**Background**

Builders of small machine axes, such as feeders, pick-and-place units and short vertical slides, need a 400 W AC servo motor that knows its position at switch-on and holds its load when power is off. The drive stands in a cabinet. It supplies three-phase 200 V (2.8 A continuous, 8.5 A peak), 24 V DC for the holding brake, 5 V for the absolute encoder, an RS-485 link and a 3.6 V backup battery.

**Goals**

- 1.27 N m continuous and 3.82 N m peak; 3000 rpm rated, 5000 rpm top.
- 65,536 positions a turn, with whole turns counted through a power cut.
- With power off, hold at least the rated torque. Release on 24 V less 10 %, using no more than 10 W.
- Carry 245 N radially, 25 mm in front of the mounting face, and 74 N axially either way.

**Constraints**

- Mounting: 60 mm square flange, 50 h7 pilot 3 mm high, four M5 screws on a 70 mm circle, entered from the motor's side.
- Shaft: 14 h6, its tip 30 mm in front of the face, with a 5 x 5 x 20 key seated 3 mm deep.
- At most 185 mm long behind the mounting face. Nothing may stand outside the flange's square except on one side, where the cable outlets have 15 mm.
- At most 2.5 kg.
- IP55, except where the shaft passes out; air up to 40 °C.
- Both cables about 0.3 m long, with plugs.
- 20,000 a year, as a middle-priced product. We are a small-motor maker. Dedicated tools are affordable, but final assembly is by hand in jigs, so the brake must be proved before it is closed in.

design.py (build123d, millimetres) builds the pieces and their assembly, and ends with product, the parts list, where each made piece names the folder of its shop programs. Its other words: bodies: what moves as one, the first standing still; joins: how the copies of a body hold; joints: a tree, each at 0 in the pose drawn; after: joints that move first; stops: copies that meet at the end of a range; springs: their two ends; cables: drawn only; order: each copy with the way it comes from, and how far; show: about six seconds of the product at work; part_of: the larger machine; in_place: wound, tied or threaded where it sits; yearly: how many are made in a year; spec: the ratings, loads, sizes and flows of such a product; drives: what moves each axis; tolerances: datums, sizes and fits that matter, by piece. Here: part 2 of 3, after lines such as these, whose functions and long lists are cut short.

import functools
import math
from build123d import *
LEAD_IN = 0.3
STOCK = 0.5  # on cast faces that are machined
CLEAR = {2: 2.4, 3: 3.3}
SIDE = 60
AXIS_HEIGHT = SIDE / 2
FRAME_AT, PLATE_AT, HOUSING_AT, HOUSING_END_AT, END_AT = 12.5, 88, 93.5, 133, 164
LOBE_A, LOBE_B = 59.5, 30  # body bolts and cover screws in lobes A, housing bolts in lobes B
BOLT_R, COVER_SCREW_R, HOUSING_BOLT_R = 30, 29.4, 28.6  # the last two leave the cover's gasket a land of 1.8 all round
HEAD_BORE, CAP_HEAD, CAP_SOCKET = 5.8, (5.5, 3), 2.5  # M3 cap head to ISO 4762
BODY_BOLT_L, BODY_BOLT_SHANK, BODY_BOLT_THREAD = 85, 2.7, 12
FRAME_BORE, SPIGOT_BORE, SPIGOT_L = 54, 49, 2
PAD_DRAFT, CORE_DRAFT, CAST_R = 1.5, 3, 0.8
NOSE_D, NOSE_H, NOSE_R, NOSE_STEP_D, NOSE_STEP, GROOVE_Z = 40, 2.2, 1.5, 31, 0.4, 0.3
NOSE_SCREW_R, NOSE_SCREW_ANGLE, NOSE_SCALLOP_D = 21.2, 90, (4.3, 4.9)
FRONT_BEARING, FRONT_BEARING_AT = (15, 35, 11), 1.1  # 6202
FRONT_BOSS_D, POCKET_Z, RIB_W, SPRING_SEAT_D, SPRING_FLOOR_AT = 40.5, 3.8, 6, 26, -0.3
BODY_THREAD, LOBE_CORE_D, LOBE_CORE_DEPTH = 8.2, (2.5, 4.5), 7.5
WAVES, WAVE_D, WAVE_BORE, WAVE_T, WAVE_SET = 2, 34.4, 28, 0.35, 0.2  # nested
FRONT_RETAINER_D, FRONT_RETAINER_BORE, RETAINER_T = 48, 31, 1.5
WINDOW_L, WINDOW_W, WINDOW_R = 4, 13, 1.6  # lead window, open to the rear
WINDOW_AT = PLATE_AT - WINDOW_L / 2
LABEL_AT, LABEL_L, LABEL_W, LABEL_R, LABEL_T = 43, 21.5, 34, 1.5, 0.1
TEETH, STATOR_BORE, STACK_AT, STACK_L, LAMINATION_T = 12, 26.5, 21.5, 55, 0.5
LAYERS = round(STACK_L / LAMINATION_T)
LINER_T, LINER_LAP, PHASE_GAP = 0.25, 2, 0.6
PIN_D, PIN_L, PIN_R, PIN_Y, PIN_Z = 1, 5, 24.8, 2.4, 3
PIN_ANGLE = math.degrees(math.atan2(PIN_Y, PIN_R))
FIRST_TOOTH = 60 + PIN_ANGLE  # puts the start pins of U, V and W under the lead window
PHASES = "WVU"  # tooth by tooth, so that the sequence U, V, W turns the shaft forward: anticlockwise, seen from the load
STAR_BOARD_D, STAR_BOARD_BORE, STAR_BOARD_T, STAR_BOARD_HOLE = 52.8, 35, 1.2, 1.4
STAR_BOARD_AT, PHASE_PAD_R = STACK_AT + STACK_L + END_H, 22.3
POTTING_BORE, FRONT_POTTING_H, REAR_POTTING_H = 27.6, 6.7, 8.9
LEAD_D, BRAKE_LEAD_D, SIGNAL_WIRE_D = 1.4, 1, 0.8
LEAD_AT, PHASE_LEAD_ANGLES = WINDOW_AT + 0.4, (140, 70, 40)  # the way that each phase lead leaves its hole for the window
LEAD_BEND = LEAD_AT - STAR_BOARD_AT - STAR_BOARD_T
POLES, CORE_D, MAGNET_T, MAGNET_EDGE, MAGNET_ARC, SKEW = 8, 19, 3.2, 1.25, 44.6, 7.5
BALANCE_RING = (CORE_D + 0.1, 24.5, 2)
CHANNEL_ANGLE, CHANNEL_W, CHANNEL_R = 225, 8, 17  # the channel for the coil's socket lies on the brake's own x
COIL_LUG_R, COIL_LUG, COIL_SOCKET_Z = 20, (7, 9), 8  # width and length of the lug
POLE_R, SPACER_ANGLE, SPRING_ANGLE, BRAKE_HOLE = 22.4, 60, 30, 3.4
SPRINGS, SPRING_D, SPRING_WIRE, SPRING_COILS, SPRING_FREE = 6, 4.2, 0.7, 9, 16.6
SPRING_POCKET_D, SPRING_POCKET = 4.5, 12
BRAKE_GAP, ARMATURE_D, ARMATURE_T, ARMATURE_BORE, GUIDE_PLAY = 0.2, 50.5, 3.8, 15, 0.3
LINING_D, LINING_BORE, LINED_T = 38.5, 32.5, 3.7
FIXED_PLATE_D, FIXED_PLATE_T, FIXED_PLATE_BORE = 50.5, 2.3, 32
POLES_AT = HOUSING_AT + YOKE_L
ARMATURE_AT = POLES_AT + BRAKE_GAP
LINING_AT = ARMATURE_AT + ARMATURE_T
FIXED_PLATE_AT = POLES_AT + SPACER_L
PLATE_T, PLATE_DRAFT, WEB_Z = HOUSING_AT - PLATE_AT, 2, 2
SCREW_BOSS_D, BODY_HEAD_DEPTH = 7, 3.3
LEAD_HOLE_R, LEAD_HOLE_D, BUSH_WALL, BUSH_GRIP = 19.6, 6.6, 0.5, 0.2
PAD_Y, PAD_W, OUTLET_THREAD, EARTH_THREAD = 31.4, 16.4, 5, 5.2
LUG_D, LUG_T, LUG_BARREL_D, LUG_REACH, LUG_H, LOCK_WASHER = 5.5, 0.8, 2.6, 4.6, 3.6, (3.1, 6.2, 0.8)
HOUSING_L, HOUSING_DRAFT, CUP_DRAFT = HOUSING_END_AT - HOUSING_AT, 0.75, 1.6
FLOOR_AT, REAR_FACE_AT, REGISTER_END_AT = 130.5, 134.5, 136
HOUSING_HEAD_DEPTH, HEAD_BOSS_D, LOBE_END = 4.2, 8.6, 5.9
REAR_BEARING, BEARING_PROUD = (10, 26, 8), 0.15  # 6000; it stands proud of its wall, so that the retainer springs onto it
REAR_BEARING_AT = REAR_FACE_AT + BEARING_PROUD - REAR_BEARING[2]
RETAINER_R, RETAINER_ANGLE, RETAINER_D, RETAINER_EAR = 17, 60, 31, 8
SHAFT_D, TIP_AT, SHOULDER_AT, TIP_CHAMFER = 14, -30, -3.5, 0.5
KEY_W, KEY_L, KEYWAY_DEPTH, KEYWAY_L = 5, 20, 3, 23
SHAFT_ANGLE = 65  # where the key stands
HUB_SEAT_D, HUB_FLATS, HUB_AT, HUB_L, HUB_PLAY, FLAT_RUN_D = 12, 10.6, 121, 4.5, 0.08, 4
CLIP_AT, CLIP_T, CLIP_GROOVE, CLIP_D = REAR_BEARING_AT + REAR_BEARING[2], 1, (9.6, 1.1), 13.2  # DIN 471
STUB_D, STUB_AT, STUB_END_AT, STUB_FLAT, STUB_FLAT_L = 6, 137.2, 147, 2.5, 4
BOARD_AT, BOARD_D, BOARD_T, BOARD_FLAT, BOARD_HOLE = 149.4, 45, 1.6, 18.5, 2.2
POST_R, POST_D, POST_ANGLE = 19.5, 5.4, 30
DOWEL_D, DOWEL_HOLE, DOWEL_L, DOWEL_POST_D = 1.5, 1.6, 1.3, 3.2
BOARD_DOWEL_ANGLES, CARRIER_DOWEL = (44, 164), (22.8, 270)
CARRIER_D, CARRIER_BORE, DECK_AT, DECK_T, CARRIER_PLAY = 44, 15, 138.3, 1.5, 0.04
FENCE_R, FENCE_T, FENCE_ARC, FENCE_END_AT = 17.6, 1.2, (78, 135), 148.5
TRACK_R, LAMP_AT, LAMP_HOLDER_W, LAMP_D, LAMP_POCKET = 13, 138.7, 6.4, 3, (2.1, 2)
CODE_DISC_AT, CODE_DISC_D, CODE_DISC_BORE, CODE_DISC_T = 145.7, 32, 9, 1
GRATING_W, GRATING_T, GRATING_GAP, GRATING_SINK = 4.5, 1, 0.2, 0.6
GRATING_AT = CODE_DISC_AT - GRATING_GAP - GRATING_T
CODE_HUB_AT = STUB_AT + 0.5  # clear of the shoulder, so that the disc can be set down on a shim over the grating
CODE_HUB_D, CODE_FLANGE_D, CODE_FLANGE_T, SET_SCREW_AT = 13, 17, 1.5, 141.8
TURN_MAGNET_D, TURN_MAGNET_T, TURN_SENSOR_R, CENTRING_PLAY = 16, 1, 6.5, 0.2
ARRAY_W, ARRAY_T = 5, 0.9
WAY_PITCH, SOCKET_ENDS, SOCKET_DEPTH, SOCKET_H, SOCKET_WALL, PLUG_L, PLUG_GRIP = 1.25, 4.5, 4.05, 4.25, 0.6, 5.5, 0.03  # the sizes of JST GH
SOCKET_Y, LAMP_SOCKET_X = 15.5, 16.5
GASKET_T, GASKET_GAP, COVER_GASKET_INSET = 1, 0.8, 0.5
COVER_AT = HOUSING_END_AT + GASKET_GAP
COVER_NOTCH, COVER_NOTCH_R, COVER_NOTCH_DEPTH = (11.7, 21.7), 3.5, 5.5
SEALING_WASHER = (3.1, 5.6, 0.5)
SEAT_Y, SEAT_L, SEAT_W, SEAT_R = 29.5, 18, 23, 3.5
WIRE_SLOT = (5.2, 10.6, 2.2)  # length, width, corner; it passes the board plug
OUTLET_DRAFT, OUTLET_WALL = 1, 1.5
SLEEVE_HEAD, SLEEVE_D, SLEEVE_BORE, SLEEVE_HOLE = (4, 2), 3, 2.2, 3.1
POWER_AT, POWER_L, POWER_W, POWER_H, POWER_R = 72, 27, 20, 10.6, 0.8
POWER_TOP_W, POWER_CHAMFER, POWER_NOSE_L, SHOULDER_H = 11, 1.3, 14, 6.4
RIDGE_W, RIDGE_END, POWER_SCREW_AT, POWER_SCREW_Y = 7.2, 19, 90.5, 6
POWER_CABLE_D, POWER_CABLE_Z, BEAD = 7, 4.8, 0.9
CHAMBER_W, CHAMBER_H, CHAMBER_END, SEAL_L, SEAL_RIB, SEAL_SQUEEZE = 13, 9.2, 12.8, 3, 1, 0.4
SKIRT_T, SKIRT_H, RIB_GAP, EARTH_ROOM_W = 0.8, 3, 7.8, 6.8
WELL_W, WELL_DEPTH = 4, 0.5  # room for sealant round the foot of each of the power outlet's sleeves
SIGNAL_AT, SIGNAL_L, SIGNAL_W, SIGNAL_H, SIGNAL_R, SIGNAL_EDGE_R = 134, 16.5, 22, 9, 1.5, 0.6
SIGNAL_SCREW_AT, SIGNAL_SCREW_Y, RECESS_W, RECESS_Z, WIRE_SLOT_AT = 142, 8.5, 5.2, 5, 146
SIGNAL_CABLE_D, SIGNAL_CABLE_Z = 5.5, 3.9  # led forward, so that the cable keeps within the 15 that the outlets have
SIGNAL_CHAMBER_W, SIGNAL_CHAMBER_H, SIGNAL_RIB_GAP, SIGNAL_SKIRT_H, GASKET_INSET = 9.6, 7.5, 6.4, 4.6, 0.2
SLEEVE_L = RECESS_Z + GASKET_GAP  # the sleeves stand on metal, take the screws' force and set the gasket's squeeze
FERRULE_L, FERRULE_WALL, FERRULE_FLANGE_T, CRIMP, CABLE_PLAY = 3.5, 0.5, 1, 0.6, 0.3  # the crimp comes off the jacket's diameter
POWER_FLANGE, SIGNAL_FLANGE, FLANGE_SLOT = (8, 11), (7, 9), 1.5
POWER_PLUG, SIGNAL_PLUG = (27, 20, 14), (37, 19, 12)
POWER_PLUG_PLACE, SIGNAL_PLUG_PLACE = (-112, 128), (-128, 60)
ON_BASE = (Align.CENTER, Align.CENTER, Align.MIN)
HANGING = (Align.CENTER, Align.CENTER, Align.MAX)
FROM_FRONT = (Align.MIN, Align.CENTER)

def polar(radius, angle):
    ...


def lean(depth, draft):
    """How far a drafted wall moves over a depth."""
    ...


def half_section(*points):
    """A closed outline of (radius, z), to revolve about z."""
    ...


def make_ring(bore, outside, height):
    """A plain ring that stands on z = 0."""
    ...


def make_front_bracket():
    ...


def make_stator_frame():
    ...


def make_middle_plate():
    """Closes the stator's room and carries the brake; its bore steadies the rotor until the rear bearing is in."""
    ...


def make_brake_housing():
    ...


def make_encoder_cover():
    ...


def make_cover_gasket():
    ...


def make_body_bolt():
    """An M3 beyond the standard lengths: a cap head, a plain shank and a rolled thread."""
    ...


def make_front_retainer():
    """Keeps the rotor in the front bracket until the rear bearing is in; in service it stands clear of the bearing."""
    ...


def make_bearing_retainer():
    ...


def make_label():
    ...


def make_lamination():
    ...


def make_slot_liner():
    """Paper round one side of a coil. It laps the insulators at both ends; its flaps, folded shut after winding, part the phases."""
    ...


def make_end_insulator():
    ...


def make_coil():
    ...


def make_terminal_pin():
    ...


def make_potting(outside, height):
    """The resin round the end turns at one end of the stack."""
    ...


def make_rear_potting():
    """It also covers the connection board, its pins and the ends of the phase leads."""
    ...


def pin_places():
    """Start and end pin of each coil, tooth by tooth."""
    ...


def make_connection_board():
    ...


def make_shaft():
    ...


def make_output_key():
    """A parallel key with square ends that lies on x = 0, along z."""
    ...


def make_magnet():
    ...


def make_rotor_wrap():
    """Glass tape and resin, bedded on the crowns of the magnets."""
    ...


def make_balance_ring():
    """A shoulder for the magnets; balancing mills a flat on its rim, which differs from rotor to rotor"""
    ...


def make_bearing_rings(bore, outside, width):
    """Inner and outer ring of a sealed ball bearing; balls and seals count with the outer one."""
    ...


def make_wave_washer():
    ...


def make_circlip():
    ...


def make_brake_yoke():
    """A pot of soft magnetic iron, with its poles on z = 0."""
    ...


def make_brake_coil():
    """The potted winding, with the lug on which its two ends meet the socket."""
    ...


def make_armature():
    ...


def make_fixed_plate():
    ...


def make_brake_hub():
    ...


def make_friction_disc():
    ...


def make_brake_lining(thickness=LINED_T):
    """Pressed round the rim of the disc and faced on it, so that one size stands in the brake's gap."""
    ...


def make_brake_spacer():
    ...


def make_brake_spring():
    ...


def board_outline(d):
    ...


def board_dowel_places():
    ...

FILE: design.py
def make_encoder_carrier():
    """A deck that bridges the bearing retainer; z = 0 is its underside."""
    foot, height, grating = DECK_AT - REAR_FACE_AT, BOARD_AT - DECK_AT, GRATING_AT - DECK_AT
    toe, heel, ledge = (SPIGOT_BORE - CARRIER_PLAY) / 2 + lean(foot, 0.5), POST_R - POST_D / 2, LAMP_AT - DECK_AT + 1
    with BuildPart() as carrier:
        with BuildSketch():
            add(board_outline(CARRIER_D))
            Circle(CARRIER_BORE / 2, mode=Mode.SUBTRACT)
            with PolarLocations((toe + heel) / 2, 3, POST_ANGLE):
                SlotOverall(toe - heel, POST_D)
        extrude(amount=DECK_T, taper=1)
        # The toes of three feet pilot in the housing's register, and a dowel clocks them
        with BuildSketch(), PolarLocations((toe + heel) / 2, 3, POST_ANGLE):
            SlotOverall(toe - heel, POST_D)
        extrude(amount=-foot, taper=0.5)
        with Locations((*polar(*CARRIER_DOWEL), -foot)):
            Cone(DOWEL_D / 2 - 0.05, DOWEL_D / 2, DOWEL_L, align=HANGING)
        # Posts for the board, two of them widened for its dowels
        with BuildSketch(Plane.XY.offset(DECK_T)):
            with PolarLocations(POST_R, 3, POST_ANGLE):
                Circle(POST_D / 2 - 0.1)
            for k, angle in enumerate(BOARD_DOWEL_ANGLES):
                SlotArc(Line(polar(POST_R, POST_ANGLE + 120 * k), polar(POST_R, angle), mode=Mode.PRIVATE), DOWEL_POST_D)
        extrude(amount=height - DECK_T, taper=0.75)
        with Locations((0, 0, height)), Locations(*board_dowel_places()):
            Cone(DOWEL_D / 2, DOWEL_D / 2 - 0.05, DOWEL_L, align=ON_BASE)
        with Locations((0, 0, -foot)), PolarLocations(POST_R, 3, POST_ANGLE):
            Cone(CLEAR[2] / 2 + 0.2, CLEAR[2] / 2, foot + height, align=ON_BASE, mode=Mode.SUBTRACT)
        # A fence keeps the wires off the disc
        with BuildSketch(Plane.XY.offset(DECK_T)):
            SlotArc(CenterArc((0, 0), FENCE_R, FENCE_ARC[0], FENCE_ARC[1] - FENCE_ARC[0], mode=Mode.PRIVATE), FENCE_T)
        extrude(amount=FENCE_END_AT - DECK_AT - DECK_T, taper=0.75)
        # One holder takes the lamp from below and the grating from above
        with BuildSketch(Plane.XY.offset(DECK_T)), Locations((TRACK_R, 0)):
            RectangleRounded(LAMP_HOLDER_W, LAMP_HOLDER_W, 0.8)
        extrude(amount=grating + GRATING_SINK - DECK_T, taper=0.5)
        with Locations((TRACK_R, 0)):
            Cone(*LAMP_POCKET, ledge, align=ON_BASE, mode=Mode.SUBTRACT)
            Cone(LAMP_D / 2 + 0.03, LAMP_D / 2 + 0.13, grating, align=ON_BASE, mode=Mode.SUBTRACT)
        with Locations((TRACK_R, 0, grating)):
            Box(GRATING_W + CARRIER_PLAY, GRATING_W + CARRIER_PLAY, GRATING_T, align=ON_BASE, mode=Mode.SUBTRACT)
    return carrier.part


def make_encoder_hub():
    seat, pilot = CODE_DISC_AT - CODE_HUB_AT, (CODE_DISC_BORE - CENTRING_PLAY) / 2
    top = seat + CODE_DISC_T + TURN_MAGNET_T
    with BuildPart() as hub:
        revolve(half_section((STUB_D / 2, LEAD_IN), (STUB_D / 2 + LEAD_IN, 0), (CODE_HUB_D / 2, 0), (CODE_HUB_D / 2, seat - CODE_FLANGE_T), (CODE_FLANGE_D / 2, seat - CODE_FLANGE_T),
                             (CODE_FLANGE_D / 2, seat), (pilot, seat), (pilot, top - LEAD_IN), (pilot - LEAD_IN, top), (STUB_D / 2, top)), Axis.Z)
        with BuildSketch(Plane.YZ), Locations((0, SET_SCREW_AT - CODE_HUB_AT)):
            Circle(3 / 2)
        extrude(amount=CODE_HUB_D, mode=Mode.SUBTRACT)
    return hub.part


def make_encoder_board():
    with BuildPart() as board:
        extrude(board_outline(BOARD_D), amount=BOARD_T)
        with PolarLocations(POST_R, 3, POST_ANGLE):
            Hole(BOARD_HOLE / 2)
        with Locations(*board_dowel_places()):
            Hole(DOWEL_HOLE / 2)
    return board.part


def make_block(length, width, height):
    with BuildPart() as block:
        Box(length, width, height, align=ON_BASE)
    return block.part


def make_lamp():
    with BuildPart() as lamp:
        Cylinder(1.9, 1, align=ON_BASE)
        Cylinder(LAMP_D / 2, 3.7, align=ON_BASE)
        with Locations((0, 0, 3.7)):
            Sphere(LAMP_D / 2)
        with GridLocations(0, 1.2, 1, 2):
            Box(0.5, 0.5, 1.6, align=HANGING)
    return lamp.part


def make_socket(ways):
    """It stands on z = 0 and opens toward +y."""
    width = (ways - 1) * WAY_PITCH + SOCKET_ENDS
    with BuildPart() as socket:
        Box(width, SOCKET_DEPTH, SOCKET_H, align=ON_BASE)
        with Locations((0, SOCKET_WALL, SOCKET_WALL)):
            Box(width - 2, SOCKET_DEPTH, SOCKET_H - 2 * SOCKET_WALL, align=ON_BASE, mode=Mode.SUBTRACT)
            Box(2, SOCKET_DEPTH, SOCKET_H, align=ON_BASE, mode=Mode.SUBTRACT)  # keyway
    return socket.part


def make_plug(ways):
    """It lies as it does in its socket."""
    width, forward = (ways - 1) * WAY_PITCH + SOCKET_ENDS - 2 + PLUG_GRIP, (Align.CENTER, Align.MIN, Align.MIN)
    with BuildPart() as plug, Locations((0, SOCKET_WALL - SOCKET_DEPTH / 2, SOCKET_WALL)):
        Box(width, PLUG_L, SOCKET_H - 2 * SOCKET_WALL, align=forward)
        Box(1.9, PLUG_L, SOCKET_H - SOCKET_WALL, align=forward)  # key and latch
    return plug.part


# ---------------------------------------------------------------- outlets: z up from the underside, x along the motor

def cable_arch(cable_d, height):
    """The opening in an outlet's front wall; it is open below, so that the outlet goes on over its cable."""
    half = (cable_d + CABLE_PLAY) / 2
    with BuildSketch(Plane.YZ) as arch:
        with Locations((0, height)):
            Circle(half)
        Trapezoid(2 * (half + lean(height, CORE_DRAFT)), height, 90 - CORE_DRAFT, align=(Align.CENTER, Align.MIN))
    return arch.sketch


def sleeve_wells():
    """A well in the foot of each of the power outlet's bosses. It is open to the side wall, so that the bed of sealant runs on round the sleeve."""
    with BuildPart() as wells:
        with BuildSketch():
            with Locations((POWER_SCREW_AT - POWER_AT, POWER_SCREW_Y)):
                Circle(WELL_W / 2)
                Rectangle(WELL_W, POWER_W / 2 - OUTLET_WALL - POWER_SCREW_Y, align=(Align.CENTER, Align.MIN))
            mirror(about=Plane.XZ)
        extrude(amount=SHOULDER_H - SLEEVE_L + WELL_DEPTH, taper=OUTLET_DRAFT)
    return wells.part


def make_power_outlet():
    screw, ceiling, boss = POWER_SCREW_AT - POWER_AT, SHOULDER_H - OUTLET_WALL, (POWER_W - EARTH_ROOM_W) / 2 - 0.3
    slot = OUTLET_WALL + SEAL_L + FERRULE_L - (FERRULE_FLANGE_T + FLANGE_SLOT) / 2
    with BuildPart() as outlet:
        with BuildSketch():
            RectangleRounded(POWER_L, POWER_W, POWER_R, align=FROM_FRONT)
        extrude(amount=POWER_H, taper=OUTLET_DRAFT)
        # Chamfered roof, shoulders for the screws, and the ridge that falls to the rear
        with BuildSketch(Plane.YZ):
            Polygon((POWER_TOP_W / 2, POWER_H), (POWER_W / 2, POWER_H - POWER_CHAMFER), (POWER_W / 2, POWER_H), align=None)
            mirror(about=Plane.YZ)
        extrude(amount=POWER_L, mode=Mode.SUBTRACT)
        with BuildSketch(Plane.XY.offset(POWER_H)), Locations((POWER_NOSE_L, 0)), GridLocations(0, RIDGE_W + POWER_W, 1, 2):
            RectangleRounded(POWER_L, POWER_W, 1, align=FROM_FRONT)
        extrude(amount=SHOULDER_H - POWER_H, taper=OUTLET_DRAFT, mode=Mode.SUBTRACT)
        with BuildSketch(Plane.XZ):
            Polygon((RIDGE_END, POWER_H), (POWER_L, SHOULDER_H + 0.4), (POWER_L, POWER_H), align=None)
        extrude(amount=POWER_W, both=True, mode=Mode.SUBTRACT)
        # Chamber for seal and leads; two pairs of ribs back the seal and trap the ferrule's flange
        with BuildSketch():
            with Locations((OUTLET_WALL, 0)):
                Rectangle(CHAMBER_END - OUTLET_WALL, CHAMBER_W, align=FROM_FRONT)
            for start, end in ((OUTLET_WALL + SEAL_L, slot), (slot + FLANGE_SLOT, slot + FLANGE_SLOT + SEAL_RIB)):
                with Locations((start, 0)), GridLocations(0, CHAMBER_W, 1, 2):
                    Rectangle(end - start, CHAMBER_W - RIB_GAP, align=FROM_FRONT, mode=Mode.SUBTRACT)
        extrude(amount=CHAMBER_H, taper=OUTLET_DRAFT, mode=Mode.SUBTRACT)
        extrude(cable_arch(POWER_CABLE_D, POWER_CABLE_Z), amount=OUTLET_WALL + 1, mode=Mode.SUBTRACT)
        # Room over the window and the earth screw, between two bosses that stand on the plate's pad
        with BuildSketch(), Locations((CHAMBER_END - 1, 0)):
            Rectangle(POWER_L - OUTLET_WALL - CHAMBER_END + 1, POWER_W - 2 * OUTLET_WALL, align=FROM_FRONT)
        extrude(amount=ceiling, taper=OUTLET_DRAFT, mode=Mode.SUBTRACT)
        with BuildSketch(Plane.XY.offset(ceiling)), Locations((screw, 0)), GridLocations(0, EARTH_ROOM_W + boss, 1, 2):
            RectangleRounded(PLATE_T, boss, 1)
        extrude(amount=SHOULDER_H - SLEEVE_L - ceiling, taper=OUTLET_DRAFT)
        with BuildSketch(), Locations((CHAMBER_END - 1, 0)):
            Rectangle(RIDGE_END - CHAMBER_END + 1.3, RIDGE_W - 2 * OUTLET_WALL, align=FROM_FRONT)
        extrude(amount=CHAMBER_H, taper=OUTLET_DRAFT, mode=Mode.SUBTRACT)
        with Locations((screw, 0)), GridLocations(0, 2 * POWER_SCREW_Y, 1, 2):
            Hole(SLEEVE_HOLE / 2)
        add(sleeve_wells(), mode=Mode.SUBTRACT)
    return outlet.part


def make_power_grommet():
    """Cable seal and the lining of the lead window in one; z = 0 lies on the frame."""
    window, width = WINDOW_AT - POWER_AT, CHAMBER_W + 2 * SEAL_SQUEEZE
    with BuildPart() as grommet:
        with BuildSketch(), Locations((OUTLET_WALL, 0)):
            Rectangle(PLATE_AT - POWER_AT - OUTLET_WALL, width, align=FROM_FRONT)
        extrude(amount=GASKET_GAP)
        with BuildSketch(), Locations((window, 0)):
            RectangleRounded(WINDOW_L, WINDOW_W, WINDOW_R)
        extrude(amount=-SKIRT_H)
        with BuildSketch(), Locations((window, 0)):
            RectangleRounded(WINDOW_L - 2 * SKIRT_T, WINDOW_W - 2 * SKIRT_T, WINDOW_R - SKIRT_T)
        extrude(amount=SKIRT_H, both=True, mode=Mode.SUBTRACT)
        with BuildSketch(Plane.XY.offset(GASKET_GAP)), Locations((OUTLET_WALL, 0)):
            Rectangle(SEAL_L, width, align=FROM_FRONT)
        extrude(amount=CHAMBER_H + SEAL_SQUEEZE, taper=OUTLET_DRAFT)
        with BuildSketch(Plane.YZ), Locations((0, GASKET_GAP + POWER_CABLE_Z)):
            Circle((POWER_CABLE_D - SEAL_SQUEEZE) / 2)
        extrude(amount=OUTLET_WALL + SEAL_L, mode=Mode.SUBTRACT)
    return grommet.part


def make_outlet_sealant():
    """The bed under the power outlet and the bead round it; it takes up the steps between frame, plate and housing. z = 0 lies on the frame."""
    plate, housing, end = PLATE_AT - POWER_AT, HOUSING_AT - POWER_AT, POWER_L + 2 * BEAD
    with BuildPart() as sealant:
        with BuildSketch(Plane.XY.offset(GASKET_GAP)) as bed, Locations((POWER_L / 2, 0)):
            RectangleRounded(POWER_L + 2 * BEAD, POWER_W + 2 * BEAD, POWER_R + BEAD)
        extrude(amount=-2 * GASKET_GAP)
        extrude(bed.sketch, amount=BEAD - 0.1, taper=45)
        # Outlet, grommet and the room inside the walls
        with BuildSketch(Plane.XY.offset(GASKET_GAP)):
            RectangleRounded(POWER_L, POWER_W, POWER_R, align=FROM_FRONT)
        extrude(amount=BEAD, taper=OUTLET_DRAFT, mode=Mode.SUBTRACT)
        with BuildSketch():
            for start, width in ((OUTLET_WALL, CHAMBER_W + 2 * SEAL_SQUEEZE), (CHAMBER_END - 1, POWER_W - 2 * OUTLET_WALL)):
                with Locations((start, 0)):
                    Rectangle(POWER_L - OUTLET_WALL - start, width, align=FROM_FRONT)
        extrude(amount=2, both=True, mode=Mode.SUBTRACT)
        # It rises over the ends of the plate's pad and fills the wells, where it shuts the two screw holes
        wells = Pos(0, 0, GASKET_GAP) * sleeve_wells()
        add(wells)
        extrude(wells.faces().group_by(Axis.Z)[0], amount=2 * GASKET_GAP)
        with BuildSketch(), Locations((plate - STOCK, 0)):
            Trapezoid(PAD_W, PLATE_T + 2 * STOCK, 90 - PLATE_DRAFT, rotation=-90, align=(Align.CENTER, Align.MIN))
        extrude(amount=PAD_Y - AXIS_HEIGHT, both=True, mode=Mode.SUBTRACT)
        with Locations((POWER_SCREW_AT - POWER_AT, 0)), GridLocations(0, 2 * POWER_SCREW_Y, 1, 2):
            Hole(SLEEVE_D / 2)
        # The body under it, with the drafts of the two castings
        with BuildSketch(Plane.XZ):
            Polygon((-2, -2), (end, -2), (end, -lean(STOCK + end - housing, HOUSING_DRAFT)), (housing, -lean(STOCK, HOUSING_DRAFT)), (housing, -lean(STOCK + PLATE_T, PLATE_DRAFT)),
                    (plate, -lean(STOCK, PLATE_DRAFT)), (plate, 0), (-2, 0), align=None)
        extrude(amount=POWER_W, both=True, mode=Mode.SUBTRACT)
    return sealant.part


def make_ferrule(cable_d, flange):
    """Crimped into the jacket; its oblong flange, at the far end, takes pull and twist to the outlet."""
    with BuildPart() as ferrule:
        Cylinder((cable_d - CRIMP) / 2 + FERRULE_WALL, FERRULE_L, align=ON_BASE)
        with BuildSketch(Plane.XY.offset(FERRULE_L)):
            RectangleRounded(*flange, 0.5)
        extrude(amount=-FERRULE_FLANGE_T)
        Hole((cable_d - CRIMP) / 2)
    return ferrule.part


def make_screw_sleeve():
    """Its head bears on z = 0."""
    with BuildPart() as sleeve:
        Cylinder(SLEEVE_HEAD[0] / 2, SLEEVE_HEAD[1], align=ON_BASE)
        Cylinder(SLEEVE_D / 2, SLEEVE_L, align=HANGING)
        Hole(SLEEVE_BORE / 2)
    return sleeve.part


def make_encoder_outlet():
    screw, slot = SIGNAL_SCREW_AT - SIGNAL_AT, OUTLET_WALL + SEAL_L + FERRULE_L - (FERRULE_FLANGE_T + FLANGE_SLOT) / 2
    with BuildPart() as outlet:
        with BuildSketch():
            RectangleRounded(SIGNAL_L, SIGNAL_W, SIGNAL_R, align=FROM_FRONT)
        extrude(amount=SIGNAL_H, taper=OUTLET_DRAFT)
        fillet(outlet.edges().group_by(Axis.Z)[-1], SIGNAL_EDGE_R)
        # Screw recesses, open to the sides
        with BuildSketch(Plane.XY.offset(SIGNAL_H)), Locations((screw, 0)), GridLocations(0, 2 * SIGNAL_SCREW_Y + RECESS_W, 1, 2):
            SlotCenterToCenter(RECESS_W, RECESS_W, rotation=90)
        extrude(amount=RECESS_Z - SIGNAL_H, taper=OUTLET_DRAFT, mode=Mode.SUBTRACT)
        with Locations((screw, 0)), GridLocations(0, 2 * SIGNAL_SCREW_Y, 1, 2):
            Hole(SLEEVE_HOLE / 2)
        # Chamber for seal, ferrule and wires, with ribs as in the power outlet
        with BuildSketch():
            with Locations((OUTLET_WALL, 0)):
                Rectangle(SIGNAL_L - 2 * OUTLET_WALL, SIGNAL_CHAMBER_W, align=FROM_FRONT)
            for start, end in ((OUTLET_WALL + SEAL_L, slot), (slot + FLANGE_SLOT, slot + FLANGE_SLOT + SEAL_RIB)):
                with Locations((start, 0)), GridLocations(0, SIGNAL_CHAMBER_W, 1, 2):
                    Rectangle(end - start, SIGNAL_CHAMBER_W - SIGNAL_RIB_GAP, align=FROM_FRONT, mode=Mode.SUBTRACT)
        extrude(amount=SIGNAL_CHAMBER_H, taper=OUTLET_DRAFT, mode=Mode.SUBTRACT)
        extrude(cable_arch(SIGNAL_CABLE_D, SIGNAL_CABLE_Z), amount=OUTLET_WALL + 1, mode=Mode.SUBTRACT)
    return outlet.part


def make_encoder_grommet():
    """Base gasket, cable seal and the lining of the wire slot in one; z = 0 lies on the cover."""
    length, width, corner = WIRE_SLOT
    slot, screw = WIRE_SLOT_AT - SIGNAL_AT, SIGNAL_SCREW_AT - SIGNAL_AT
    with BuildPart() as grommet:
        with BuildSketch():
            with Locations((GASKET_INSET, 0)):
                RectangleRounded(SIGNAL_L - 2 * GASKET_INSET, SIGNAL_W - 2 * GASKET_INSET, SIGNAL_R, align=FROM_FRONT)
            with Locations((screw, 0)), GridLocations(0, 2 * SIGNAL_SCREW_Y, 1, 2):
                Circle(SLEEVE_D / 2, mode=Mode.SUBTRACT)
        extrude(amount=GASKET_T)
        with BuildSketch(Plane.XY.offset(GASKET_GAP)), Locations((OUTLET_WALL, 0)):
            Rectangle(SEAL_L, SIGNAL_CHAMBER_W + SEAL_SQUEEZE, align=FROM_FRONT)
        extrude(amount=SIGNAL_CHAMBER_H + SEAL_SQUEEZE, taper=OUTLET_DRAFT)
        with BuildSketch(Plane.YZ), Locations((0, GASKET_GAP + SIGNAL_CABLE_Z)):
            Circle((SIGNAL_CABLE_D - SEAL_SQUEEZE) / 2)
        extrude(amount=OUTLET_WALL + SEAL_L, mode=Mode.SUBTRACT)
        with BuildSketch(), Locations((slot, 0)):
            RectangleRounded(*WIRE_SLOT)
        extrude(amount=-SIGNAL_SKIRT_H)
        with BuildSketch(Plane.XY.offset(GASKET_T)), Locations((slot, 0)):
            RectangleRounded(length - 2 * SKIRT_T, width - 2 * SKIRT_T - 2, corner - SKIRT_T)
        extrude(amount=-SIGNAL_H, mode=Mode.SUBTRACT)
    return grommet.part


def make_lead_bush():
    """Lines the lead hole of the middle plate; z = 0 is the front of the plate's web."""
    with BuildPart() as bush:
        Cylinder((LEAD_HOLE_D + BUSH_GRIP) / 2, PLATE_T - WEB_Z, align=ON_BASE)
        Cylinder(LEAD_HOLE_D / 2 + 0.4, BUSH_WALL, align=HANGING)
        Hole(LEAD_HOLE_D / 2 - BUSH_WALL)
    return bush.part


def make_earth_lug():
    """A ring terminal with its barrel bent upright."""
    bore = LUG_BARREL_D - 2 * 0.55
    with BuildPart() as lug:
        with BuildSketch():
            Circle(LUG_D / 2)
            Rectangle(LUG_REACH, LUG_BARREL_D - 0.4, align=(Align.MAX, Align.CENTER))
            Circle(CLEAR[3] / 2, mode=Mode.SUBTRACT)
        extrude(amount=LUG_T)
        with Locations((-LUG_REACH, 0)):
            Cylinder(LUG_BARREL_D / 2, LUG_H, align=ON_BASE)
        with Locations((-LUG_REACH, 0, LUG_H)):
            Cylinder(bore / 2, LUG_H / 2, align=HANGING, mode=Mode.SUBTRACT)
    return lug.part


def make_power_plug():
    """Six ways on a 6.35 grid, with a latch on each side; the cable enters at x = 0."""
    length, width, height = POWER_PLUG
    with BuildPart() as plug:
        with BuildSketch(Plane.YZ):
            RectangleRounded(width, height, 1)
        extrude(amount=-length * 0.6)
        with BuildSketch(Plane.YZ), GridLocations(6.35, 6.35, 3, 2):
            Circle(2.7)
        extrude(amount=-length)
        with BuildSketch(Plane.YZ.offset(-length)), GridLocations(6.35, 6.35, 3, 2):
            Circle(1.8)
        extrude(amount=length / 3, mode=Mode.SUBTRACT)
        with BuildSketch(Plane.YZ.offset(-length / 3)), GridLocations(width + 1, 0, 2, 1):
            Rectangle(1.6, 5)
        extrude(amount=-length / 2)
    return plug.part


def make_encoder_plug():
    """A hood with a keyed six-way shell; the cable enters at x = 0."""
    length, width, height = SIGNAL_PLUG
    with BuildPart() as plug:
        with BuildSketch(Plane.YZ):
            RectangleRounded(width, height, 3)
        extrude(amount=-length * 0.8)
        chamfer(plug.faces().sort_by(Axis.X)[-1].edges(), 2.5)
        with BuildSketch(Plane.YZ) as shell:
            Rectangle(11, 5.4)
            chamfer(shell.vertices().group_by(Axis.X)[0], 1.6)
        extrude(amount=-length)
    return plug.part


# ---------------------------------------------------------------- standard screws

def make_screw(size, length, head_d, head_h, crown, socket):
    """The head bears on z = 0. socket: across the flats of a hexagon, or 0 for a cross recess."""
    with BuildPart() as screw:
        Cylinder(head_d / 2, head_h, align=ON_BASE)
        fillet(screw.edges().group_by(Axis.Z)[-1], crown)
        Cylinder(size / 2, length, align=HANGING)
        chamfer(screw.edges().group_by(Axis.Z)[0], 0.12 * size)
        with BuildSketch(Plane.XY.offset(head_h)):
            if socket:
                RegularPolygon(socket / 2, 6, major_radius=False)
            else:
                with PolarLocations(0, 2, 0, 180):
                    Rectangle(0.55 * head_d, 0.13 * head_d)
        extrude(amount=-0.55 * head_h, mode=Mode.SUBTRACT)
    return screw.part


def make_set_screw():
    with BuildPart() as screw:
        Cylinder(3 / 2, 4, align=HANGING)
        chamfer(screw.edges().group_by(Axis.Z)[0], 0.36)
        with BuildSketch():
            RegularPolygon(1.5 / 2, 6, major_radius=False)
        extrude(amount=-2, mode=Mode.SUBTRACT)
    return screw.part


# ---------------------------------------------------------------- places

def at(x, angle=0):
    """On the axis at station x, turned about it; angle 90 is the top."""
    return Plane(origin=(x, 0, AXIS_HEIGHT), x_dir=(0, 1, 0), z_dir=(1, 0, 0)).location * Rot(0, 0, angle)


def around(x, radius, count, angle=0):
    return [at(x, angle + k * 360 / count) * Pos(radius, 0) for k in range(count)]


def point(x, radius=0, angle=0):
    y, z = polar(radius, angle)
    return [x, y, AXIS_HEIGHT + z]


FLIP = Rot(180, 0, 0)
TOOTH_ANGLES = [FIRST_TOOTH + k * 360 / TEETH for k in range(TEETH)]
MAGNET_PLACES = [(STACK_AT + row * STACK_L / 2, SHAFT_ANGLE + row * SKEW + k * 360 / POLES) for row in range(2) for k in range(POLES)]
STACK_MIDDLE, STACK_END = STACK_AT + STACK_L / 2, STACK_AT + STACK_L
POWER_BASE, SIGNAL_BASE = SIDE + GASKET_GAP, AXIS_HEIGHT + SEAT_Y + GASKET_GAP
CABLE_HEIGHT, FERRULE_AT = POWER_BASE + POWER_CABLE_Z, POWER_AT + OUTLET_WALL + SEAL_L
SIGNAL_CABLE_HEIGHT, SIGNAL_FERRULE_AT = SIGNAL_BASE + SIGNAL_CABLE_Z, SIGNAL_AT + OUTLET_WALL + SEAL_L
LUG = Pos(POWER_SCREW_AT, 0, AXIS_HEIGHT + PAD_Y)
YOKE = at(POLES_AT, CHANNEL_ANGLE) * FLIP
BOARD_TOP = BOARD_AT + BOARD_T
BOARD_SOCKET, LAMP_SOCKET = at(BOARD_TOP) * Pos(0, SOCKET_Y), at(BOARD_TOP, -90) * Pos(0, LAMP_SOCKET_X)
BRAKE_SOCKET = YOKE * Plane(origin=(COIL_LUG_R, 0, COIL_SOCKET_Z), x_dir=(0, 1, 0), z_dir=(1, 0, 0)).location

if __name__ == "__main__":
    lamination, liner, insulator, coil, pin = make_lamination(), make_slot_liner(), make_end_insulator(), make_coil(), make_terminal_pin()
    magnet, balance_ring, wave_washer, spacer, spring = make_magnet(), make_balance_ring(), make_wave_washer(), make_brake_spacer(), make_brake_spring()
    front_inner, front_outer = make_bearing_rings(*FRONT_BEARING)
    rear_inner, rear_outer = make_bearing_rings(*REAR_BEARING)
    body_bolt, long_bolt = make_body_bolt(), make_screw(3, 40, *CAP_HEAD, 0.3, CAP_SOCKET)
    short_screw, cover_screw, sleeve = make_screw(3, 6, 5.7, 1.65, 1.4, 2), make_screw(3, 30, 5.6, 2.4, 1.3, 0), make_screw_sleeve()
    nose_screw, outlet_screw, board_screw = (make_screw(2, length, 4, 1.6, 0.9, 0) for length in (14, 12, 20))
    outlet_seats = [*[Pos(POWER_SCREW_AT, way * POWER_SCREW_Y, POWER_BASE + SHOULDER_H) for way in (-1, 1)],
                    *[Pos(SIGNAL_SCREW_AT, way * SIGNAL_SCREW_Y, SIGNAL_BASE + RECESS_Z) for way in (-1, 1)]]
    assembly = Compound(children=[
        at(0) * make_front_bracket(),  # Front bracket-1
        at(FRAME_AT) * make_stator_frame(),  # Stator frame-1
        at(PLATE_AT) * make_middle_plate(),  # Middle plate-1
        at(HOUSING_AT) * make_brake_housing(),  # Brake housing-1
        at(COVER_AT) * make_encoder_cover(),  # Encoder cover-1

        *[place * body_bolt for place in around(HOUSING_AT - BODY_HEAD_DEPTH, BOLT_R, 4, LOBE_A)],  # Body bolt
        *[place * long_bolt for place in around(HOUSING_END_AT - HOUSING_HEAD_DEPTH, HOUSING_BOLT_R, 4, LOBE_B)],  # Housing bolt
        *[place * make_ring(*SEALING_WASHER) for place in around(END_AT - COVER_NOTCH_DEPTH, COVER_SCREW_R, 4, LOBE_A)],  # Sealing washer
        *[place * cover_screw for place in around(END_AT - COVER_NOTCH_DEPTH + SEALING_WASHER[2], COVER_SCREW_R, 4, LOBE_A)],  # Cover screw, thread lock
        at(HOUSING_END_AT) * make_cover_gasket(),  # Cover gasket-1
        Pos(LABEL_AT, 0, SIDE) * make_label(),  # Rating label-1
        *[at(STACK_AT + k * LAMINATION_T, angle) * lamination for angle in TOOTH_ANGLES for k in range(LAYERS)],  # Stator lamination
        *[at(STACK_MIDDLE, angle) * side * liner for angle in TOOTH_ANGLES for side in (Rot(), FLIP)],  # Slot liner
        *[place * insulator for angle in TOOTH_ANGLES for place in (at(STACK_AT, angle) * FLIP, at(STACK_END, angle))],  # End insulator
        *[at(STACK_MIDDLE, angle) * coil for angle in TOOTH_ANGLES],  # Stator coil
        *[at(STACK_END + PIN_Z) * Pos(place) * pin for place in pin_places()],  # Terminal pin
        at(STAR_BOARD_AT) * make_connection_board(),  # Connection board-1
        at(STACK_END) * make_ring(FRAME_BORE - 2 * LINER_T, FRAME_BORE, REAR_POTTING_H),  # Insulating band-1
        at(STACK_AT, FIRST_TOOTH) * FLIP * make_potting(FRAME_BORE, FRONT_POTTING_H),  # Front potting-1
        at(STACK_END) * make_rear_potting(),  # Rear potting-1
        at(PLATE_AT + WEB_Z, CHANNEL_ANGLE) * Pos(LEAD_HOLE_R, 0) * make_lead_bush(),  # Lead bush-1
        at(0, SHAFT_ANGLE) * make_shaft(),  # Shaft-1
        at(TIP_AT + KEY_L / 2, SHAFT_ANGLE) * Pos(SHAFT_D / 2 - KEYWAY_DEPTH, 0) * make_output_key(),  # Output key-1
        *[at(x, angle) * magnet for x, angle in MAGNET_PLACES],  # Rotor magnet
        *[at(x) * balance_ring for x in (STACK_AT - BALANCE_RING[2], STACK_END)],  # Balance ring
        at(STACK_AT, SHAFT_ANGLE) * make_rotor_wrap(),  # Rotor wrap-1
        at(FRONT_BEARING_AT) * front_inner,  # Front bearing inner ring-1
        at(FRONT_BEARING_AT) * front_outer,  # Front bearing outer ring-1
        *[at(SPRING_FLOOR_AT - WAVE_SET / 2 + k * WAVE_T) * wave_washer for k in range(WAVES)],  # Wave washer
        at(FRAME_AT) * make_front_retainer(),  # Front retainer-1
        *[place * FLIP * nose_screw for place in around(GROOVE_Z, NOSE_SCREW_R, 3, NOSE_SCREW_ANGLE)],  # Nose screw, thread lock
        at(REAR_BEARING_AT) * rear_inner,  # Rear bearing inner ring-1
        at(REAR_BEARING_AT) * rear_outer,  # Rear bearing outer ring-1
        at(CLIP_AT) * make_circlip(),  # Circlip-1
        at(CLIP_AT, RETAINER_ANGLE) * make_bearing_retainer(),  # Bearing retainer-1
        *[place * short_screw for place in around(CLIP_AT + RETAINER_T, RETAINER_R, 3, RETAINER_ANGLE)],  # Retainer screw, thread lock
        LUG * make_earth_lug(),  # Earth lug-1
        LUG * Pos(0, 0, LUG_T) * make_ring(*LOCK_WASHER),  # Earth lock washer-1
        LUG * Pos(0, 0, LUG_T + LOCK_WASHER[2]) * short_screw,  # Earth screw-1
        YOKE * make_brake_yoke(),  # Brake yoke-1
        YOKE * make_brake_coil(),  # Brake coil-1
        BRAKE_SOCKET * make_socket(2),  # Brake socket-1
        BRAKE_SOCKET * make_plug(2),  # Brake plug-1
        *[place * spring for place in around(POLES_AT - SPRING_POCKET, POLE_R, SPRINGS, CHANNEL_ANGLE + SPRING_ANGLE)],  # Brake spring
        at(ARMATURE_AT, CHANNEL_ANGLE) * make_armature(),  # Brake armature-1
        at(HUB_AT, SHAFT_ANGLE) * make_brake_hub(),  # Brake hub-1
        at(LINING_AT + LINED_T / 2, SHAFT_ANGLE) * make_friction_disc(),  # Friction disc-1
        at(LINING_AT + LINED_T / 2, SHAFT_ANGLE) * make_brake_lining(),  # Brake lining-1
        *[place * spacer for place in around(POLES_AT, POLE_R, 3, CHANNEL_ANGLE + SPACER_ANGLE)],  # Brake spacer
        at(FIXED_PLATE_AT, CHANNEL_ANGLE) * make_fixed_plate(),  # Brake plate-1
        *[place * long_bolt for place in around(FIXED_PLATE_AT + FIXED_PLATE_T, POLE_R, 3, CHANNEL_ANGLE + SPACER_ANGLE)],  # Brake screw, thread lock
        at(DECK_AT) * make_encoder_carrier(),  # Encoder carrier-1
        at(LAMP_AT) * Pos(TRACK_R, 0) * make_lamp(),  # Encoder LED-1
        at(GRATING_AT) * Pos(TRACK_R, 0) * make_block(GRATING_W, GRATING_W, GRATING_T),  # Fixed grating-1
        at(CODE_HUB_AT, SHAFT_ANGLE) * make_encoder_hub(),  # Encoder hub-1
        at(SET_SCREW_AT, SHAFT_ANGLE) * Pos(CODE_HUB_D / 2, 0) * Rot(0, 90, 0) * make_set_screw(),  # Hub set screw, thread lock-1
        at(CODE_DISC_AT) * make_ring(CODE_DISC_BORE, CODE_DISC_D, CODE_DISC_T),  # Code disc-1
        at(CODE_DISC_AT + CODE_DISC_T) * make_ring(CODE_DISC_BORE, TURN_MAGNET_D, TURN_MAGNET_T),  # Turn magnet-1
        at(BOARD_AT) * make_encoder_board(),  # Encoder board-1
        at(BOARD_AT - ARRAY_T) * Pos(TRACK_R, 0) * make_block(ARRAY_W, ARRAY_W, ARRAY_T),  # Photodiode array-1
        BOARD_SOCKET * make_socket(6),  # Board socket-1
        BOARD_SOCKET * make_plug(6),  # Board plug-1
        LAMP_SOCKET * make_socket(2),  # Lamp socket-1
        LAMP_SOCKET * make_plug(2),  # Lamp plug-1
        *[place * board_screw for place in around(BOARD_TOP, POST_R, 3, POST_ANGLE)],  # Board screw, thread lock
        Pos(POWER_AT, 0, SIDE) * make_power_grommet(),  # Power grommet-1
        Pos(FERRULE_AT, 0, CABLE_HEIGHT) * Rot(0, 90, 0) * make_ferrule(POWER_CABLE_D, POWER_FLANGE),  # Power cable ferrule-1
        Pos(POWER_AT, 0, SIDE) * make_outlet_sealant(),  # Outlet sealant-1
        Pos(POWER_AT, 0, POWER_BASE) * make_power_outlet(),  # Power outlet-1
        Pos(SIGNAL_AT, 0, SIGNAL_BASE - GASKET_GAP) * make_encoder_grommet(),  # Encoder grommet-1
        Pos(SIGNAL_FERRULE_AT, 0, SIGNAL_CABLE_HEIGHT) * Rot(0, 90, 0) * make_ferrule(SIGNAL_CABLE_D, SIGNAL_FLANGE),  # Encoder cable ferrule-1
        Pos(SIGNAL_AT, 0, SIGNAL_BASE) * make_encoder_outlet(),  # Encoder outlet-1
        *[seat * sleeve for seat in outlet_seats],  # Screw sleeve
        *[seat * Pos(0, 0, SLEEVE_HEAD[1]) * outlet_screw for seat in outlet_seats],  # Outlet screw, thread lock
        Pos(*POWER_PLUG_PLACE, POWER_PLUG[2] / 2) * make_power_plug(),  # Power plug-1
        Pos(*SIGNAL_PLUG_PLACE, SIGNAL_PLUG[2] / 2) * make_encoder_plug(),  # Encoder plug-1
    ])


# ---------------------------------------------------------------- product

FRONT, REAR, UP, DOWN, ACROSS = [-1, 0, 0], [1, 0, 0], [0, 0, 1], [0, 0, -1], [0, 1, 0]
POTTINGS = ["Front potting-1", "Rear potting-1"]


def copies(name, count, first=1):
    return [f"{name}-{first + k}" for k in range(count)]


def made(name, material, finish, **more):
    return {name: {"folder": name.lower().replace(" ", "_"), "material": material, "finish": finish, **more}}


def bought(name, what, finish=None, material=None, grams=None, **more):
    words = {"bought": what, "finish": finish, "material": material, "grams": grams, **more}
    return {name: {word: value for word, value in words.items() if value is not None}}


def m3_thread(male, place, start, end):
    return {"male": male, "d": 3, "pitch": 0.5, "from": [*place, start], "to": [*place, end]}


def fit(d, z, size, **more):
    """A round seat about the piece's own axis."""
    return {"at": [0, 0, z], "d": d, "size": size, **more}


def level(radius, z, band, angle=90):
    """A plane face square to the piece's own axis."""
    return {"at": [*polar(radius, angle), z], "place": band}


def put(names, way, travel):
    return {"put": [names] if isinstance(names, str) else names, "from": way, "travel": travel}


def outward(angle):
    return [0, *polar(1, angle)]


def cable(d, finish, *stops):
    """stops: a point, or a point and the direction there; a free point takes the direction between its neighbours."""
    places = [Vector(stop[0] if len(stop) == 2 else stop) for stop in stops]
    ways = [Vector(stop[1]) if len(stop) == 2 else places[k + 1] - places[k - 1] for k, stop in enumerate(stops)]
    return {"d": d, "finish": finish, "through": [["stator", list(place), list(way.normalized())] for place, way in zip(places, ways)]}


def tooth_steps(tooth):
    """One tooth is stacked, insulated and wound before the twelve close into a ring."""
    angle, (left, right), (front, rear) = TOOTH_ANGLES[tooth], copies("Slot liner", 2, 2 * tooth + 1), copies("End insulator", 2, 2 * tooth + 1)
    return [*[put(sheet, REAR, 1) for sheet in copies("Stator lamination", LAYERS, LAYERS * tooth + 1)],
            put(front, FRONT, 8), put(rear, REAR, 8), put(left, outward(angle + 90), 8), put(right, outward(angle - 90), 8),
            put(copies("Terminal pin", 2, 2 * tooth + 1), REAR, 8), {"put": [f"Stator coil-{tooth + 1}"], "in_place": "wound"}]


def tooth_joins(tooth):
    """Bonding varnish holds the stack; the coil is wound over liners and insulators and soldered to its pins."""
    stack, winding = copies("Stator lamination", LAYERS, LAYERS * tooth + 1), f"Stator coil-{tooth + 1}"
    insulators, pins = copies("End insulator", 2, 2 * tooth + 1), copies("Terminal pin", 2, 2 * tooth + 1)
    return [*[[a, b, "glue"] for a, b in zip(stack, stack[1:])],
            *[[winding, under, "tie"] for under in insulators + copies("Slot liner", 2, 2 * tooth + 1)],
            *[join for end in pins for join in ([end, insulators[1], "press"], [end, winding, "solder"], [end, "Connection board-1", "solder"])],
            *[[resin, held, "glue"] for k, resin in enumerate(POTTINGS) for held in (winding, stack[-k])]]


JACKET_END, LOOP_AT, LOOP_PITCH = FERRULE_AT + FERRULE_L + 0.2, 158.5, SIGNAL_WIRE_D + 0.2
SIGNAL_JACKET_END = SIGNAL_FERRULE_AT + FERRULE_L + 0.2


def core_end(angle):
    """Where one of the six cores leaves the jacket."""
    y, z = polar(POWER_CABLE_D / 2 - LEAD_D - 0.2, angle)
    return (JACKET_END, y, CABLE_HEIGHT + z), (1, y / 6, 0)


def plug_end(socket, ways, way):
    """Where a wire enters a plug."""
    mouth = socket * Pos((way - (ways - 1) / 2) * WAY_PITCH, SOCKET_WALL - SOCKET_DEPTH / 2 + PLUG_L, SOCKET_H / 2)
    return tuple(mouth.position), tuple(-mouth.y_axis.direction)


def phase_lead(finish, phase, core, window_y):
    """From the jacket down through the frame's window, and through the resin into its hole in the connection board."""
    tooth = PHASES.index(phase)
    hole, away = Vector(point(STAR_BOARD_AT + STAR_BOARD_T, PHASE_PAD_R, FIRST_TOOTH - PIN_ANGLE + tooth * 360 / TEETH)), Vector(outward(PHASE_LEAD_ANGLES[tooth]))
    return cable(LEAD_D, finish, core_end(core), ((LEAD_AT, window_y, SIDE), DOWN), ((LEAD_AT, window_y, SIDE - SKIRT_H / 2), DOWN),
                 (hole + (away + Vector(REAR)) * LEAD_BEND, -away), (hole, FRONT))


def brake_lead(k):
    """Through the window, round the guard and through the middle plate to its plug; it is long enough to be threaded before the plate seats."""
    y, radius, angle = -2.4 - k, 14.5 + 1.1 * k, CHANNEL_ANGLE + 1.8 - 3.6 * k
    return cable(BRAKE_LEAD_D, "yellow plastic", core_end(270 - 60 * k), ((LEAD_AT, y, SIDE), DOWN), ((LEAD_AT, y, SIDE - 6), DOWN),
                 *[(point(LEAD_AT, radius, a), outward(a + 90)) for a in (135, 175)], (point(LEAD_AT, radius + 2, angle - 18), outward(angle + 45)),
                 (point(PLATE_AT + WEB_Z, LEAD_HOLE_R + 0.6, angle), REAR), (point(HOUSING_AT, LEAD_HOLE_R + 0.6, angle), REAR), plug_end(BRAKE_SOCKET, 2, k))


def signal_wire(finish, way):
    """From the jacket through the cover, past the board's flat, and round a service loop behind the board into its plug."""
    (plug_x, y, mouth), _ = end = plug_end(BOARD_SOCKET, 6, way)
    dy, dz, side = (1 - way // 2) * LOOP_PITCH, (0.5 - way % 2) * LOOP_PITCH, (way - 2.5) * LOOP_PITCH
    height, down, up, low = AXIS_HEIGHT + BOARD_FLAT + 1.4, -8 - side, 4 + side, AXIS_HEIGHT - 5
    slot = WIRE_SLOT_AT - side / 2  # staggered, so that the wires lie side by side as they turn
    return cable(SIGNAL_WIRE_D, finish, ((SIGNAL_JACKET_END, dy, SIGNAL_CABLE_HEIGHT + dz), REAR), ((slot, -side, SIGNAL_BASE), DOWN), ((slot, -side, height + 5), DOWN),
                 ((slot + 5, down, height), REAR),
                 ((LOOP_AT - 3, down, height), REAR), ((LOOP_AT, down, height - 3), DOWN), ((LOOP_AT, down, low), DOWN), ((LOOP_AT, (down + up) / 2, low - (up - down) / 2), ACROSS),
                 ((LOOP_AT, up, low), UP), ((LOOP_AT, y, mouth), UP), (((LOOP_AT + plug_x) / 2, y, mouth + (LOOP_AT - plug_x) / 2), FRONT), end)


def lamp_wire(finish, way):
    """From the lamp's lead out under the carrier's deck, and round the board's rim into its plug."""
    (plug_x, _, z), _ = end = plug_end(LAMP_SOCKET, 2, way)
    low, rim, bend = DECK_AT - 1, BOARD_D / 2 + 1.2, 3.2 * SIGNAL_WIRE_D
    return cable(SIGNAL_WIRE_D, finish, ((low, TRACK_R + 0.25, z), ACROSS), ((low, rim - bend, z), ACROSS), ((low + bend, rim, z), REAR), ((plug_x - bend, rim, z), REAR), end)


product = {
    "name": "AC servo motor 400 W with holding brake and absolute encoder",
    "yearly": 20000,
    "part_of": "machine axis",
    "pieces": {
        # Its mounting face and pilot are masked and stay bare too
        **made("Front bracket", "aluminium A380", "black paint", inside="aluminium",
               threads=[m3_thread(False, polar(BOLT_R, LOBE_A + 90 * k), FRAME_AT, FRAME_AT - BODY_THREAD) for k in range(4)]),
        **made("Stator frame", "aluminium 6063-T6", "black paint"),
        **made("Middle plate", "aluminium A380", "black paint"),
        **made("Brake housing", "aluminium A380", "black paint"),
        **made("Encoder cover", "aluminium A380", "black paint"),
        **made("Body bolt", "bolt steel 23MnB4", "blackened steel", threads=[m3_thread(True, (0, 0), BODY_BOLT_THREAD - BODY_BOLT_L, -BODY_BOLT_L)]),
        **made("Cover gasket", "rubber NBR", "black rubber"),
        **made("Rating label", "PET", "#c4c8cc plastic"),
        **made("Stator lamination", "electrical steel M400-50A", "steel"),
        **made("End insulator", "PBT-GF30 V0", "white plastic"),
        **made("Connection board", "FR4", "green"),
        **made("Shaft", "steel C45", "steel"),
        **made("Balance ring", "brass C260", "brass"),
        **made("Front retainer", "steel DC01", "zinc steel"),
        **made("Bearing retainer", "spring steel", "blackened steel"),
        **made("Brake hub", "sintered steel", "steel"),
        **made("Friction disc", "stainless steel 430", "stainless steel"),
        **made("Brake lining", "bakelite", "#6b4f35 plastic"),  # a filled phenolic friction compound, friction 0.35 and 0.32 at the least
        **made("Brake yoke", "sintered steel", "blackened steel"),  # carbon-free soft magnetic iron powder
        **made("Brake spring", "spring steel", "steel"),
        **made("Brake armature", "steel DC01", "nickel"),
        **made("Brake spacer", "stainless steel 303", "stainless steel"),
        **made("Brake plate", "steel DC01", "nickel"),
        **made("Encoder carrier", "PPS-GF40", "#d9cfb4 plastic"),
        **made("Encoder hub", "brass C360", "brass"),
        **made("Encoder board", "FR4", "green"),
        **made("Power outlet", "PBT-GF30 V0", "#26272a plastic"),
        **made("Power grommet", "rubber NBR", "black rubber"),
        **made("Encoder outlet", "PBT-GF30 V0", "black plastic"),
        **made("Encoder grommet", "rubber NBR", "black rubber"),
        **bought("Slot liner", "aramid paper slot liner 0.25 x 59", "#e8dfc0 plastic", "aramid paper", 0.3),
        **bought("Insulating band", "adhesive aramid paper tape 0.25 x 9", "#e8dfc0 plastic", "aramid paper", 0.4),
        **bought("Lead bush", "rubber grommet sleeve for a 6.6 hole", "black rubber", "rubber NBR", 0.1),
        **bought("Stator coil", "enamelled copper winding wire 0.55, class F, 55 turns, 200 V 2.8 A", "copper", "copper", 16.5),
        **bought("Terminal pin", "knurled terminal pin 1 x 5, tinned brass", "tin", "brass", 0.03),
        **bought("Front potting", "filled epoxy potting resin", "#8a5a2b plastic", "epoxy", 8),
        **bought("Rear potting", "filled epoxy potting resin", "#8a5a2b plastic", "epoxy", 11),
        **bought("Outlet sealant", "flexible epoxy sealant, 150 C", "black rubber", "epoxy", 0.3),
        **bought("Rotor magnet", "NdFeB arc magnet N40SH 8 x 3.2 x 27.5", "nickel", "NdFeB", 4.5),
        **bought("Rotor wrap", "resin-bonded glass banding tape 0.15", "#cdbf8a plastic", "glass fibre", 3.5),
        **bought("Output key", "parallel key ISO 773 form B 5 x 5 x 20", "steel", "steel", 3.9),
        **bought("Front bearing inner ring", "BEARING 6202"),
        **bought("Front bearing outer ring", "BEARING 6202"),
        **bought("Rear bearing inner ring", "BEARING 6000"),
        **bought("Rear bearing outer ring", "BEARING 6000"),
        # The nest is 2.95 high when free and stands in 1.4: at 63 N/mm it preloads the bearings with 97 N, at 1020 MPa
        **bought("Wave washer", "wave spring washer 34.4 x 28 x 0.35 for a 6202 bearing, 2.6 free, 31 N/mm", "blackened steel", "spring steel", 0.9, flexible=True),
        **bought("Circlip", "circlip DIN 471 10 x 1", "blackened steel", "spring steel", 0.35, flexible=True),
        **bought("Brake coil", "potted brake coil 24 V 7 W, 1790 turns of 0.22 copper wire", "copper", "copper", 66),
        **bought("Encoder LED", "lensed infrared LED 3 mm, 850 nm, 20 mA, 0.03 W, 110 C", "clear", "epoxy", 0.1),
        **bought("Code disc", "chrome-on-glass absolute encoder disc 32 x 9 x 1, three nonius tracks of 256, 255 and 240 lines", "clear", "glass", 1.9),
        **bought("Turn magnet", "bonded ring magnet 16 x 9 x 1, two poles", "dark grey plastic", "bonded NdFeB", 0.8),
        **bought("Photodiode array", "encoder photodiode array with amplifiers, three sine and cosine pairs and light control, optoQFN 5 x 5, 3.3 V 12 mA, 110 C", "black plastic", "epoxy", 0.1),
        **bought("Fixed grating", "chrome-on-glass encoder reticle 4.5 x 4.5 x 1", "clear", "glass", 0.05),
        **bought("Board socket", "JST GH compatible socket, 6 ways, side entry, 125 C", "white plastic", "PA9T", 0.3),
        **bought("Board plug", "JST GH compatible plug, 6 ways, 125 C", "white plastic", "PA9T", 0.2),
        **bought("Lamp socket", "JST GH compatible socket, 2 ways, side entry, 125 C", "white plastic", "PA9T", 0.15),
        **bought("Lamp plug", "JST GH compatible plug, 2 ways, 125 C", "white plastic", "PA9T", 0.1),
        **bought("Brake socket", "JST GH compatible socket, 2 ways, side entry, 125 C", "white plastic", "PA9T", 0.15),
        **bought("Brake plug", "JST GH compatible plug, 2 ways, 125 C", "white plastic", "PA9T", 0.1),
        **bought("Earth lug", "crimp ring terminal M3, bent 90 degrees, 0.5 mm2", "tin", "copper", 0.25),
        **bought("Earth lock washer", "spring lock washer DIN 127 M3", "zinc steel", "spring steel", 0.1),
        **bought("Power cable ferrule", "flanged strain relief crimp ferrule for a 7 cable", "tin", "brass", 0.7),
        **bought("Encoder cable ferrule", "flanged strain relief crimp ferrule for a 5.5 cable", "tin", "brass", 0.55),
        **bought("Power plug", "6-way latching power plug, 600 V 15 A, on 0.3 m of 6-core cable", "white plastic", "PA6", 32),
        **bought("Encoder plug", "6-way shielded encoder plug, on 0.3 m of shielded 3-pair cable", "dark grey plastic", "PBT", 24),
        **bought("Screw sleeve", "flanged compression limiter M2, 3 x 5.8, tinned brass", "tin", "brass", 0.3),
        **bought("Sealing washer", "soft aluminium sealing washer M3, 3.1 x 5.6 x 0.5", "aluminium", "aluminium", 0.02),
        **bought("Housing bolt", "ISO4762 M3x40", "blackened steel"),
        **bought("Brake screw, thread lock", "ISO4762 M3x40", "blackened steel"),
        **bought("Cover screw, thread lock", "ISO7045 M3x30", "blackened steel"),
        **bought("Retainer screw, thread lock", "ISO7380 M3x6"),
        **bought("Earth screw", "ISO7380 M3x6"),
        **bought("Hub set screw, thread lock", "ISO4026 M3x4"),
        **bought("Board screw, thread lock", "ISO7045 M2x20"),
        **bought("Nose screw, thread lock", "ISO7045 M2x14", "blackened steel"),
        **bought("Outlet screw, thread lock", "ISO7045 M2x12", "blackened steel"),
    },
    "bodies": {
        "stator": ["Front bracket-1"],
        # The lined disc turns with the rotor, and also floats on its spline by half the brake's gap
        "rotor": ["Shaft-1", "Output key-1", *copies("Rotor magnet", 2 * POLES), *copies("Balance ring", 2), "Rotor wrap-1", "Front bearing inner ring-1", "Rear bearing inner ring-1",
                  "Circlip-1", "Brake hub-1", "Friction disc-1", "Brake lining-1", "Encoder hub-1", "Hub set screw, thread lock-1", "Code disc-1", "Turn magnet-1"],
        "armature": ["Brake armature-1"],
    },
    "joins": [
        *[join for tooth in range(TEETH) for join in tooth_joins(tooth)],
        # The frame is shrunk over the ring of twelve stacks and takes the torque so; no one tooth is gripped all round, so only the resin's bond is listed
        ["Front potting-1", "Stator frame-1", "glue"],
        ["Insulating band-1", "Stator frame-1", "glue"],
        *[["Rear potting-1", held, "glue"] for held in ("Insulating band-1", "Connection board-1")],
        *[join for arc in copies("Rotor magnet", 2 * POLES) for join in ([arc, "Shaft-1", "glue"], ["Rotor wrap-1", arc, "glue"])],
        *[[ring, "Shaft-1", "glue"] for ring in copies("Balance ring", 2)],
        *[[part, "Shaft-1", "press"] for part in ("Front bearing inner ring-1", "Rear bearing inner ring-1", "Output key-1")],
        ["Brake hub-1", "Shaft-1", "glue"],  # retaining compound keeps it in place; the flats carry the torque
        ["Brake lining-1", "Friction disc-1", "overmould"],
        ["Lead bush-1", "Middle plate-1", "press"],
        ["Brake coil-1", "Brake yoke-1", "glue"],
        ["Brake socket-1", "Brake coil-1", "solder"],
        ["Encoder carrier-1", "Brake housing-1", "glue"],  # so that the grating keeps its setting when the board is off
        *[[part, "Encoder carrier-1", "glue"] for part in ("Encoder LED-1", "Fixed grating-1")],
        ["Code disc-1", "Encoder hub-1", "glue"],
        ["Turn magnet-1", "Encoder hub-1", "glue"],
        *[[part, "Encoder board-1", "solder"] for part in ("Photodiode array-1", "Board socket-1", "Lamp socket-1")],
        *[[f"{lead} plug-1", f"{lead} socket-1", "press"] for lead in ("Board", "Lamp", "Brake")],  # they also latch
        *[["Outlet sealant-1", part, "glue"] for part in ("Power outlet-1", "Stator frame-1", "Middle plate-1", "Brake housing-1", *copies("Screw sleeve", 2))],
        ["Rating label-1", "Stator frame-1", "glue"],
    ],
    "joints": [
        # The brake coil pulls the armature in against the springs; at 21.6 V and 120 C it lifts up to a gap of 0.3
        {"name": "brake", "type": "slide", "on": "stator", "moves": "armature", "at": point(ARMATURE_AT), "axis": FRONT, "range": [0, BRAKE_GAP]},
        {"name": "shaft", "type": "hinge", "on": "stator", "moves": "rotor", "at": point(0), "axis": FRONT, "after": {"brake": BRAKE_GAP}},
    ],
    "stops": [
        {"joint": "brake", "at": 0, "between": ["Brake armature-1", "Brake lining-1"]},
        {"joint": "brake", "at": BRAKE_GAP, "between": ["Brake armature-1", "Brake yoke-1"]},
    ],
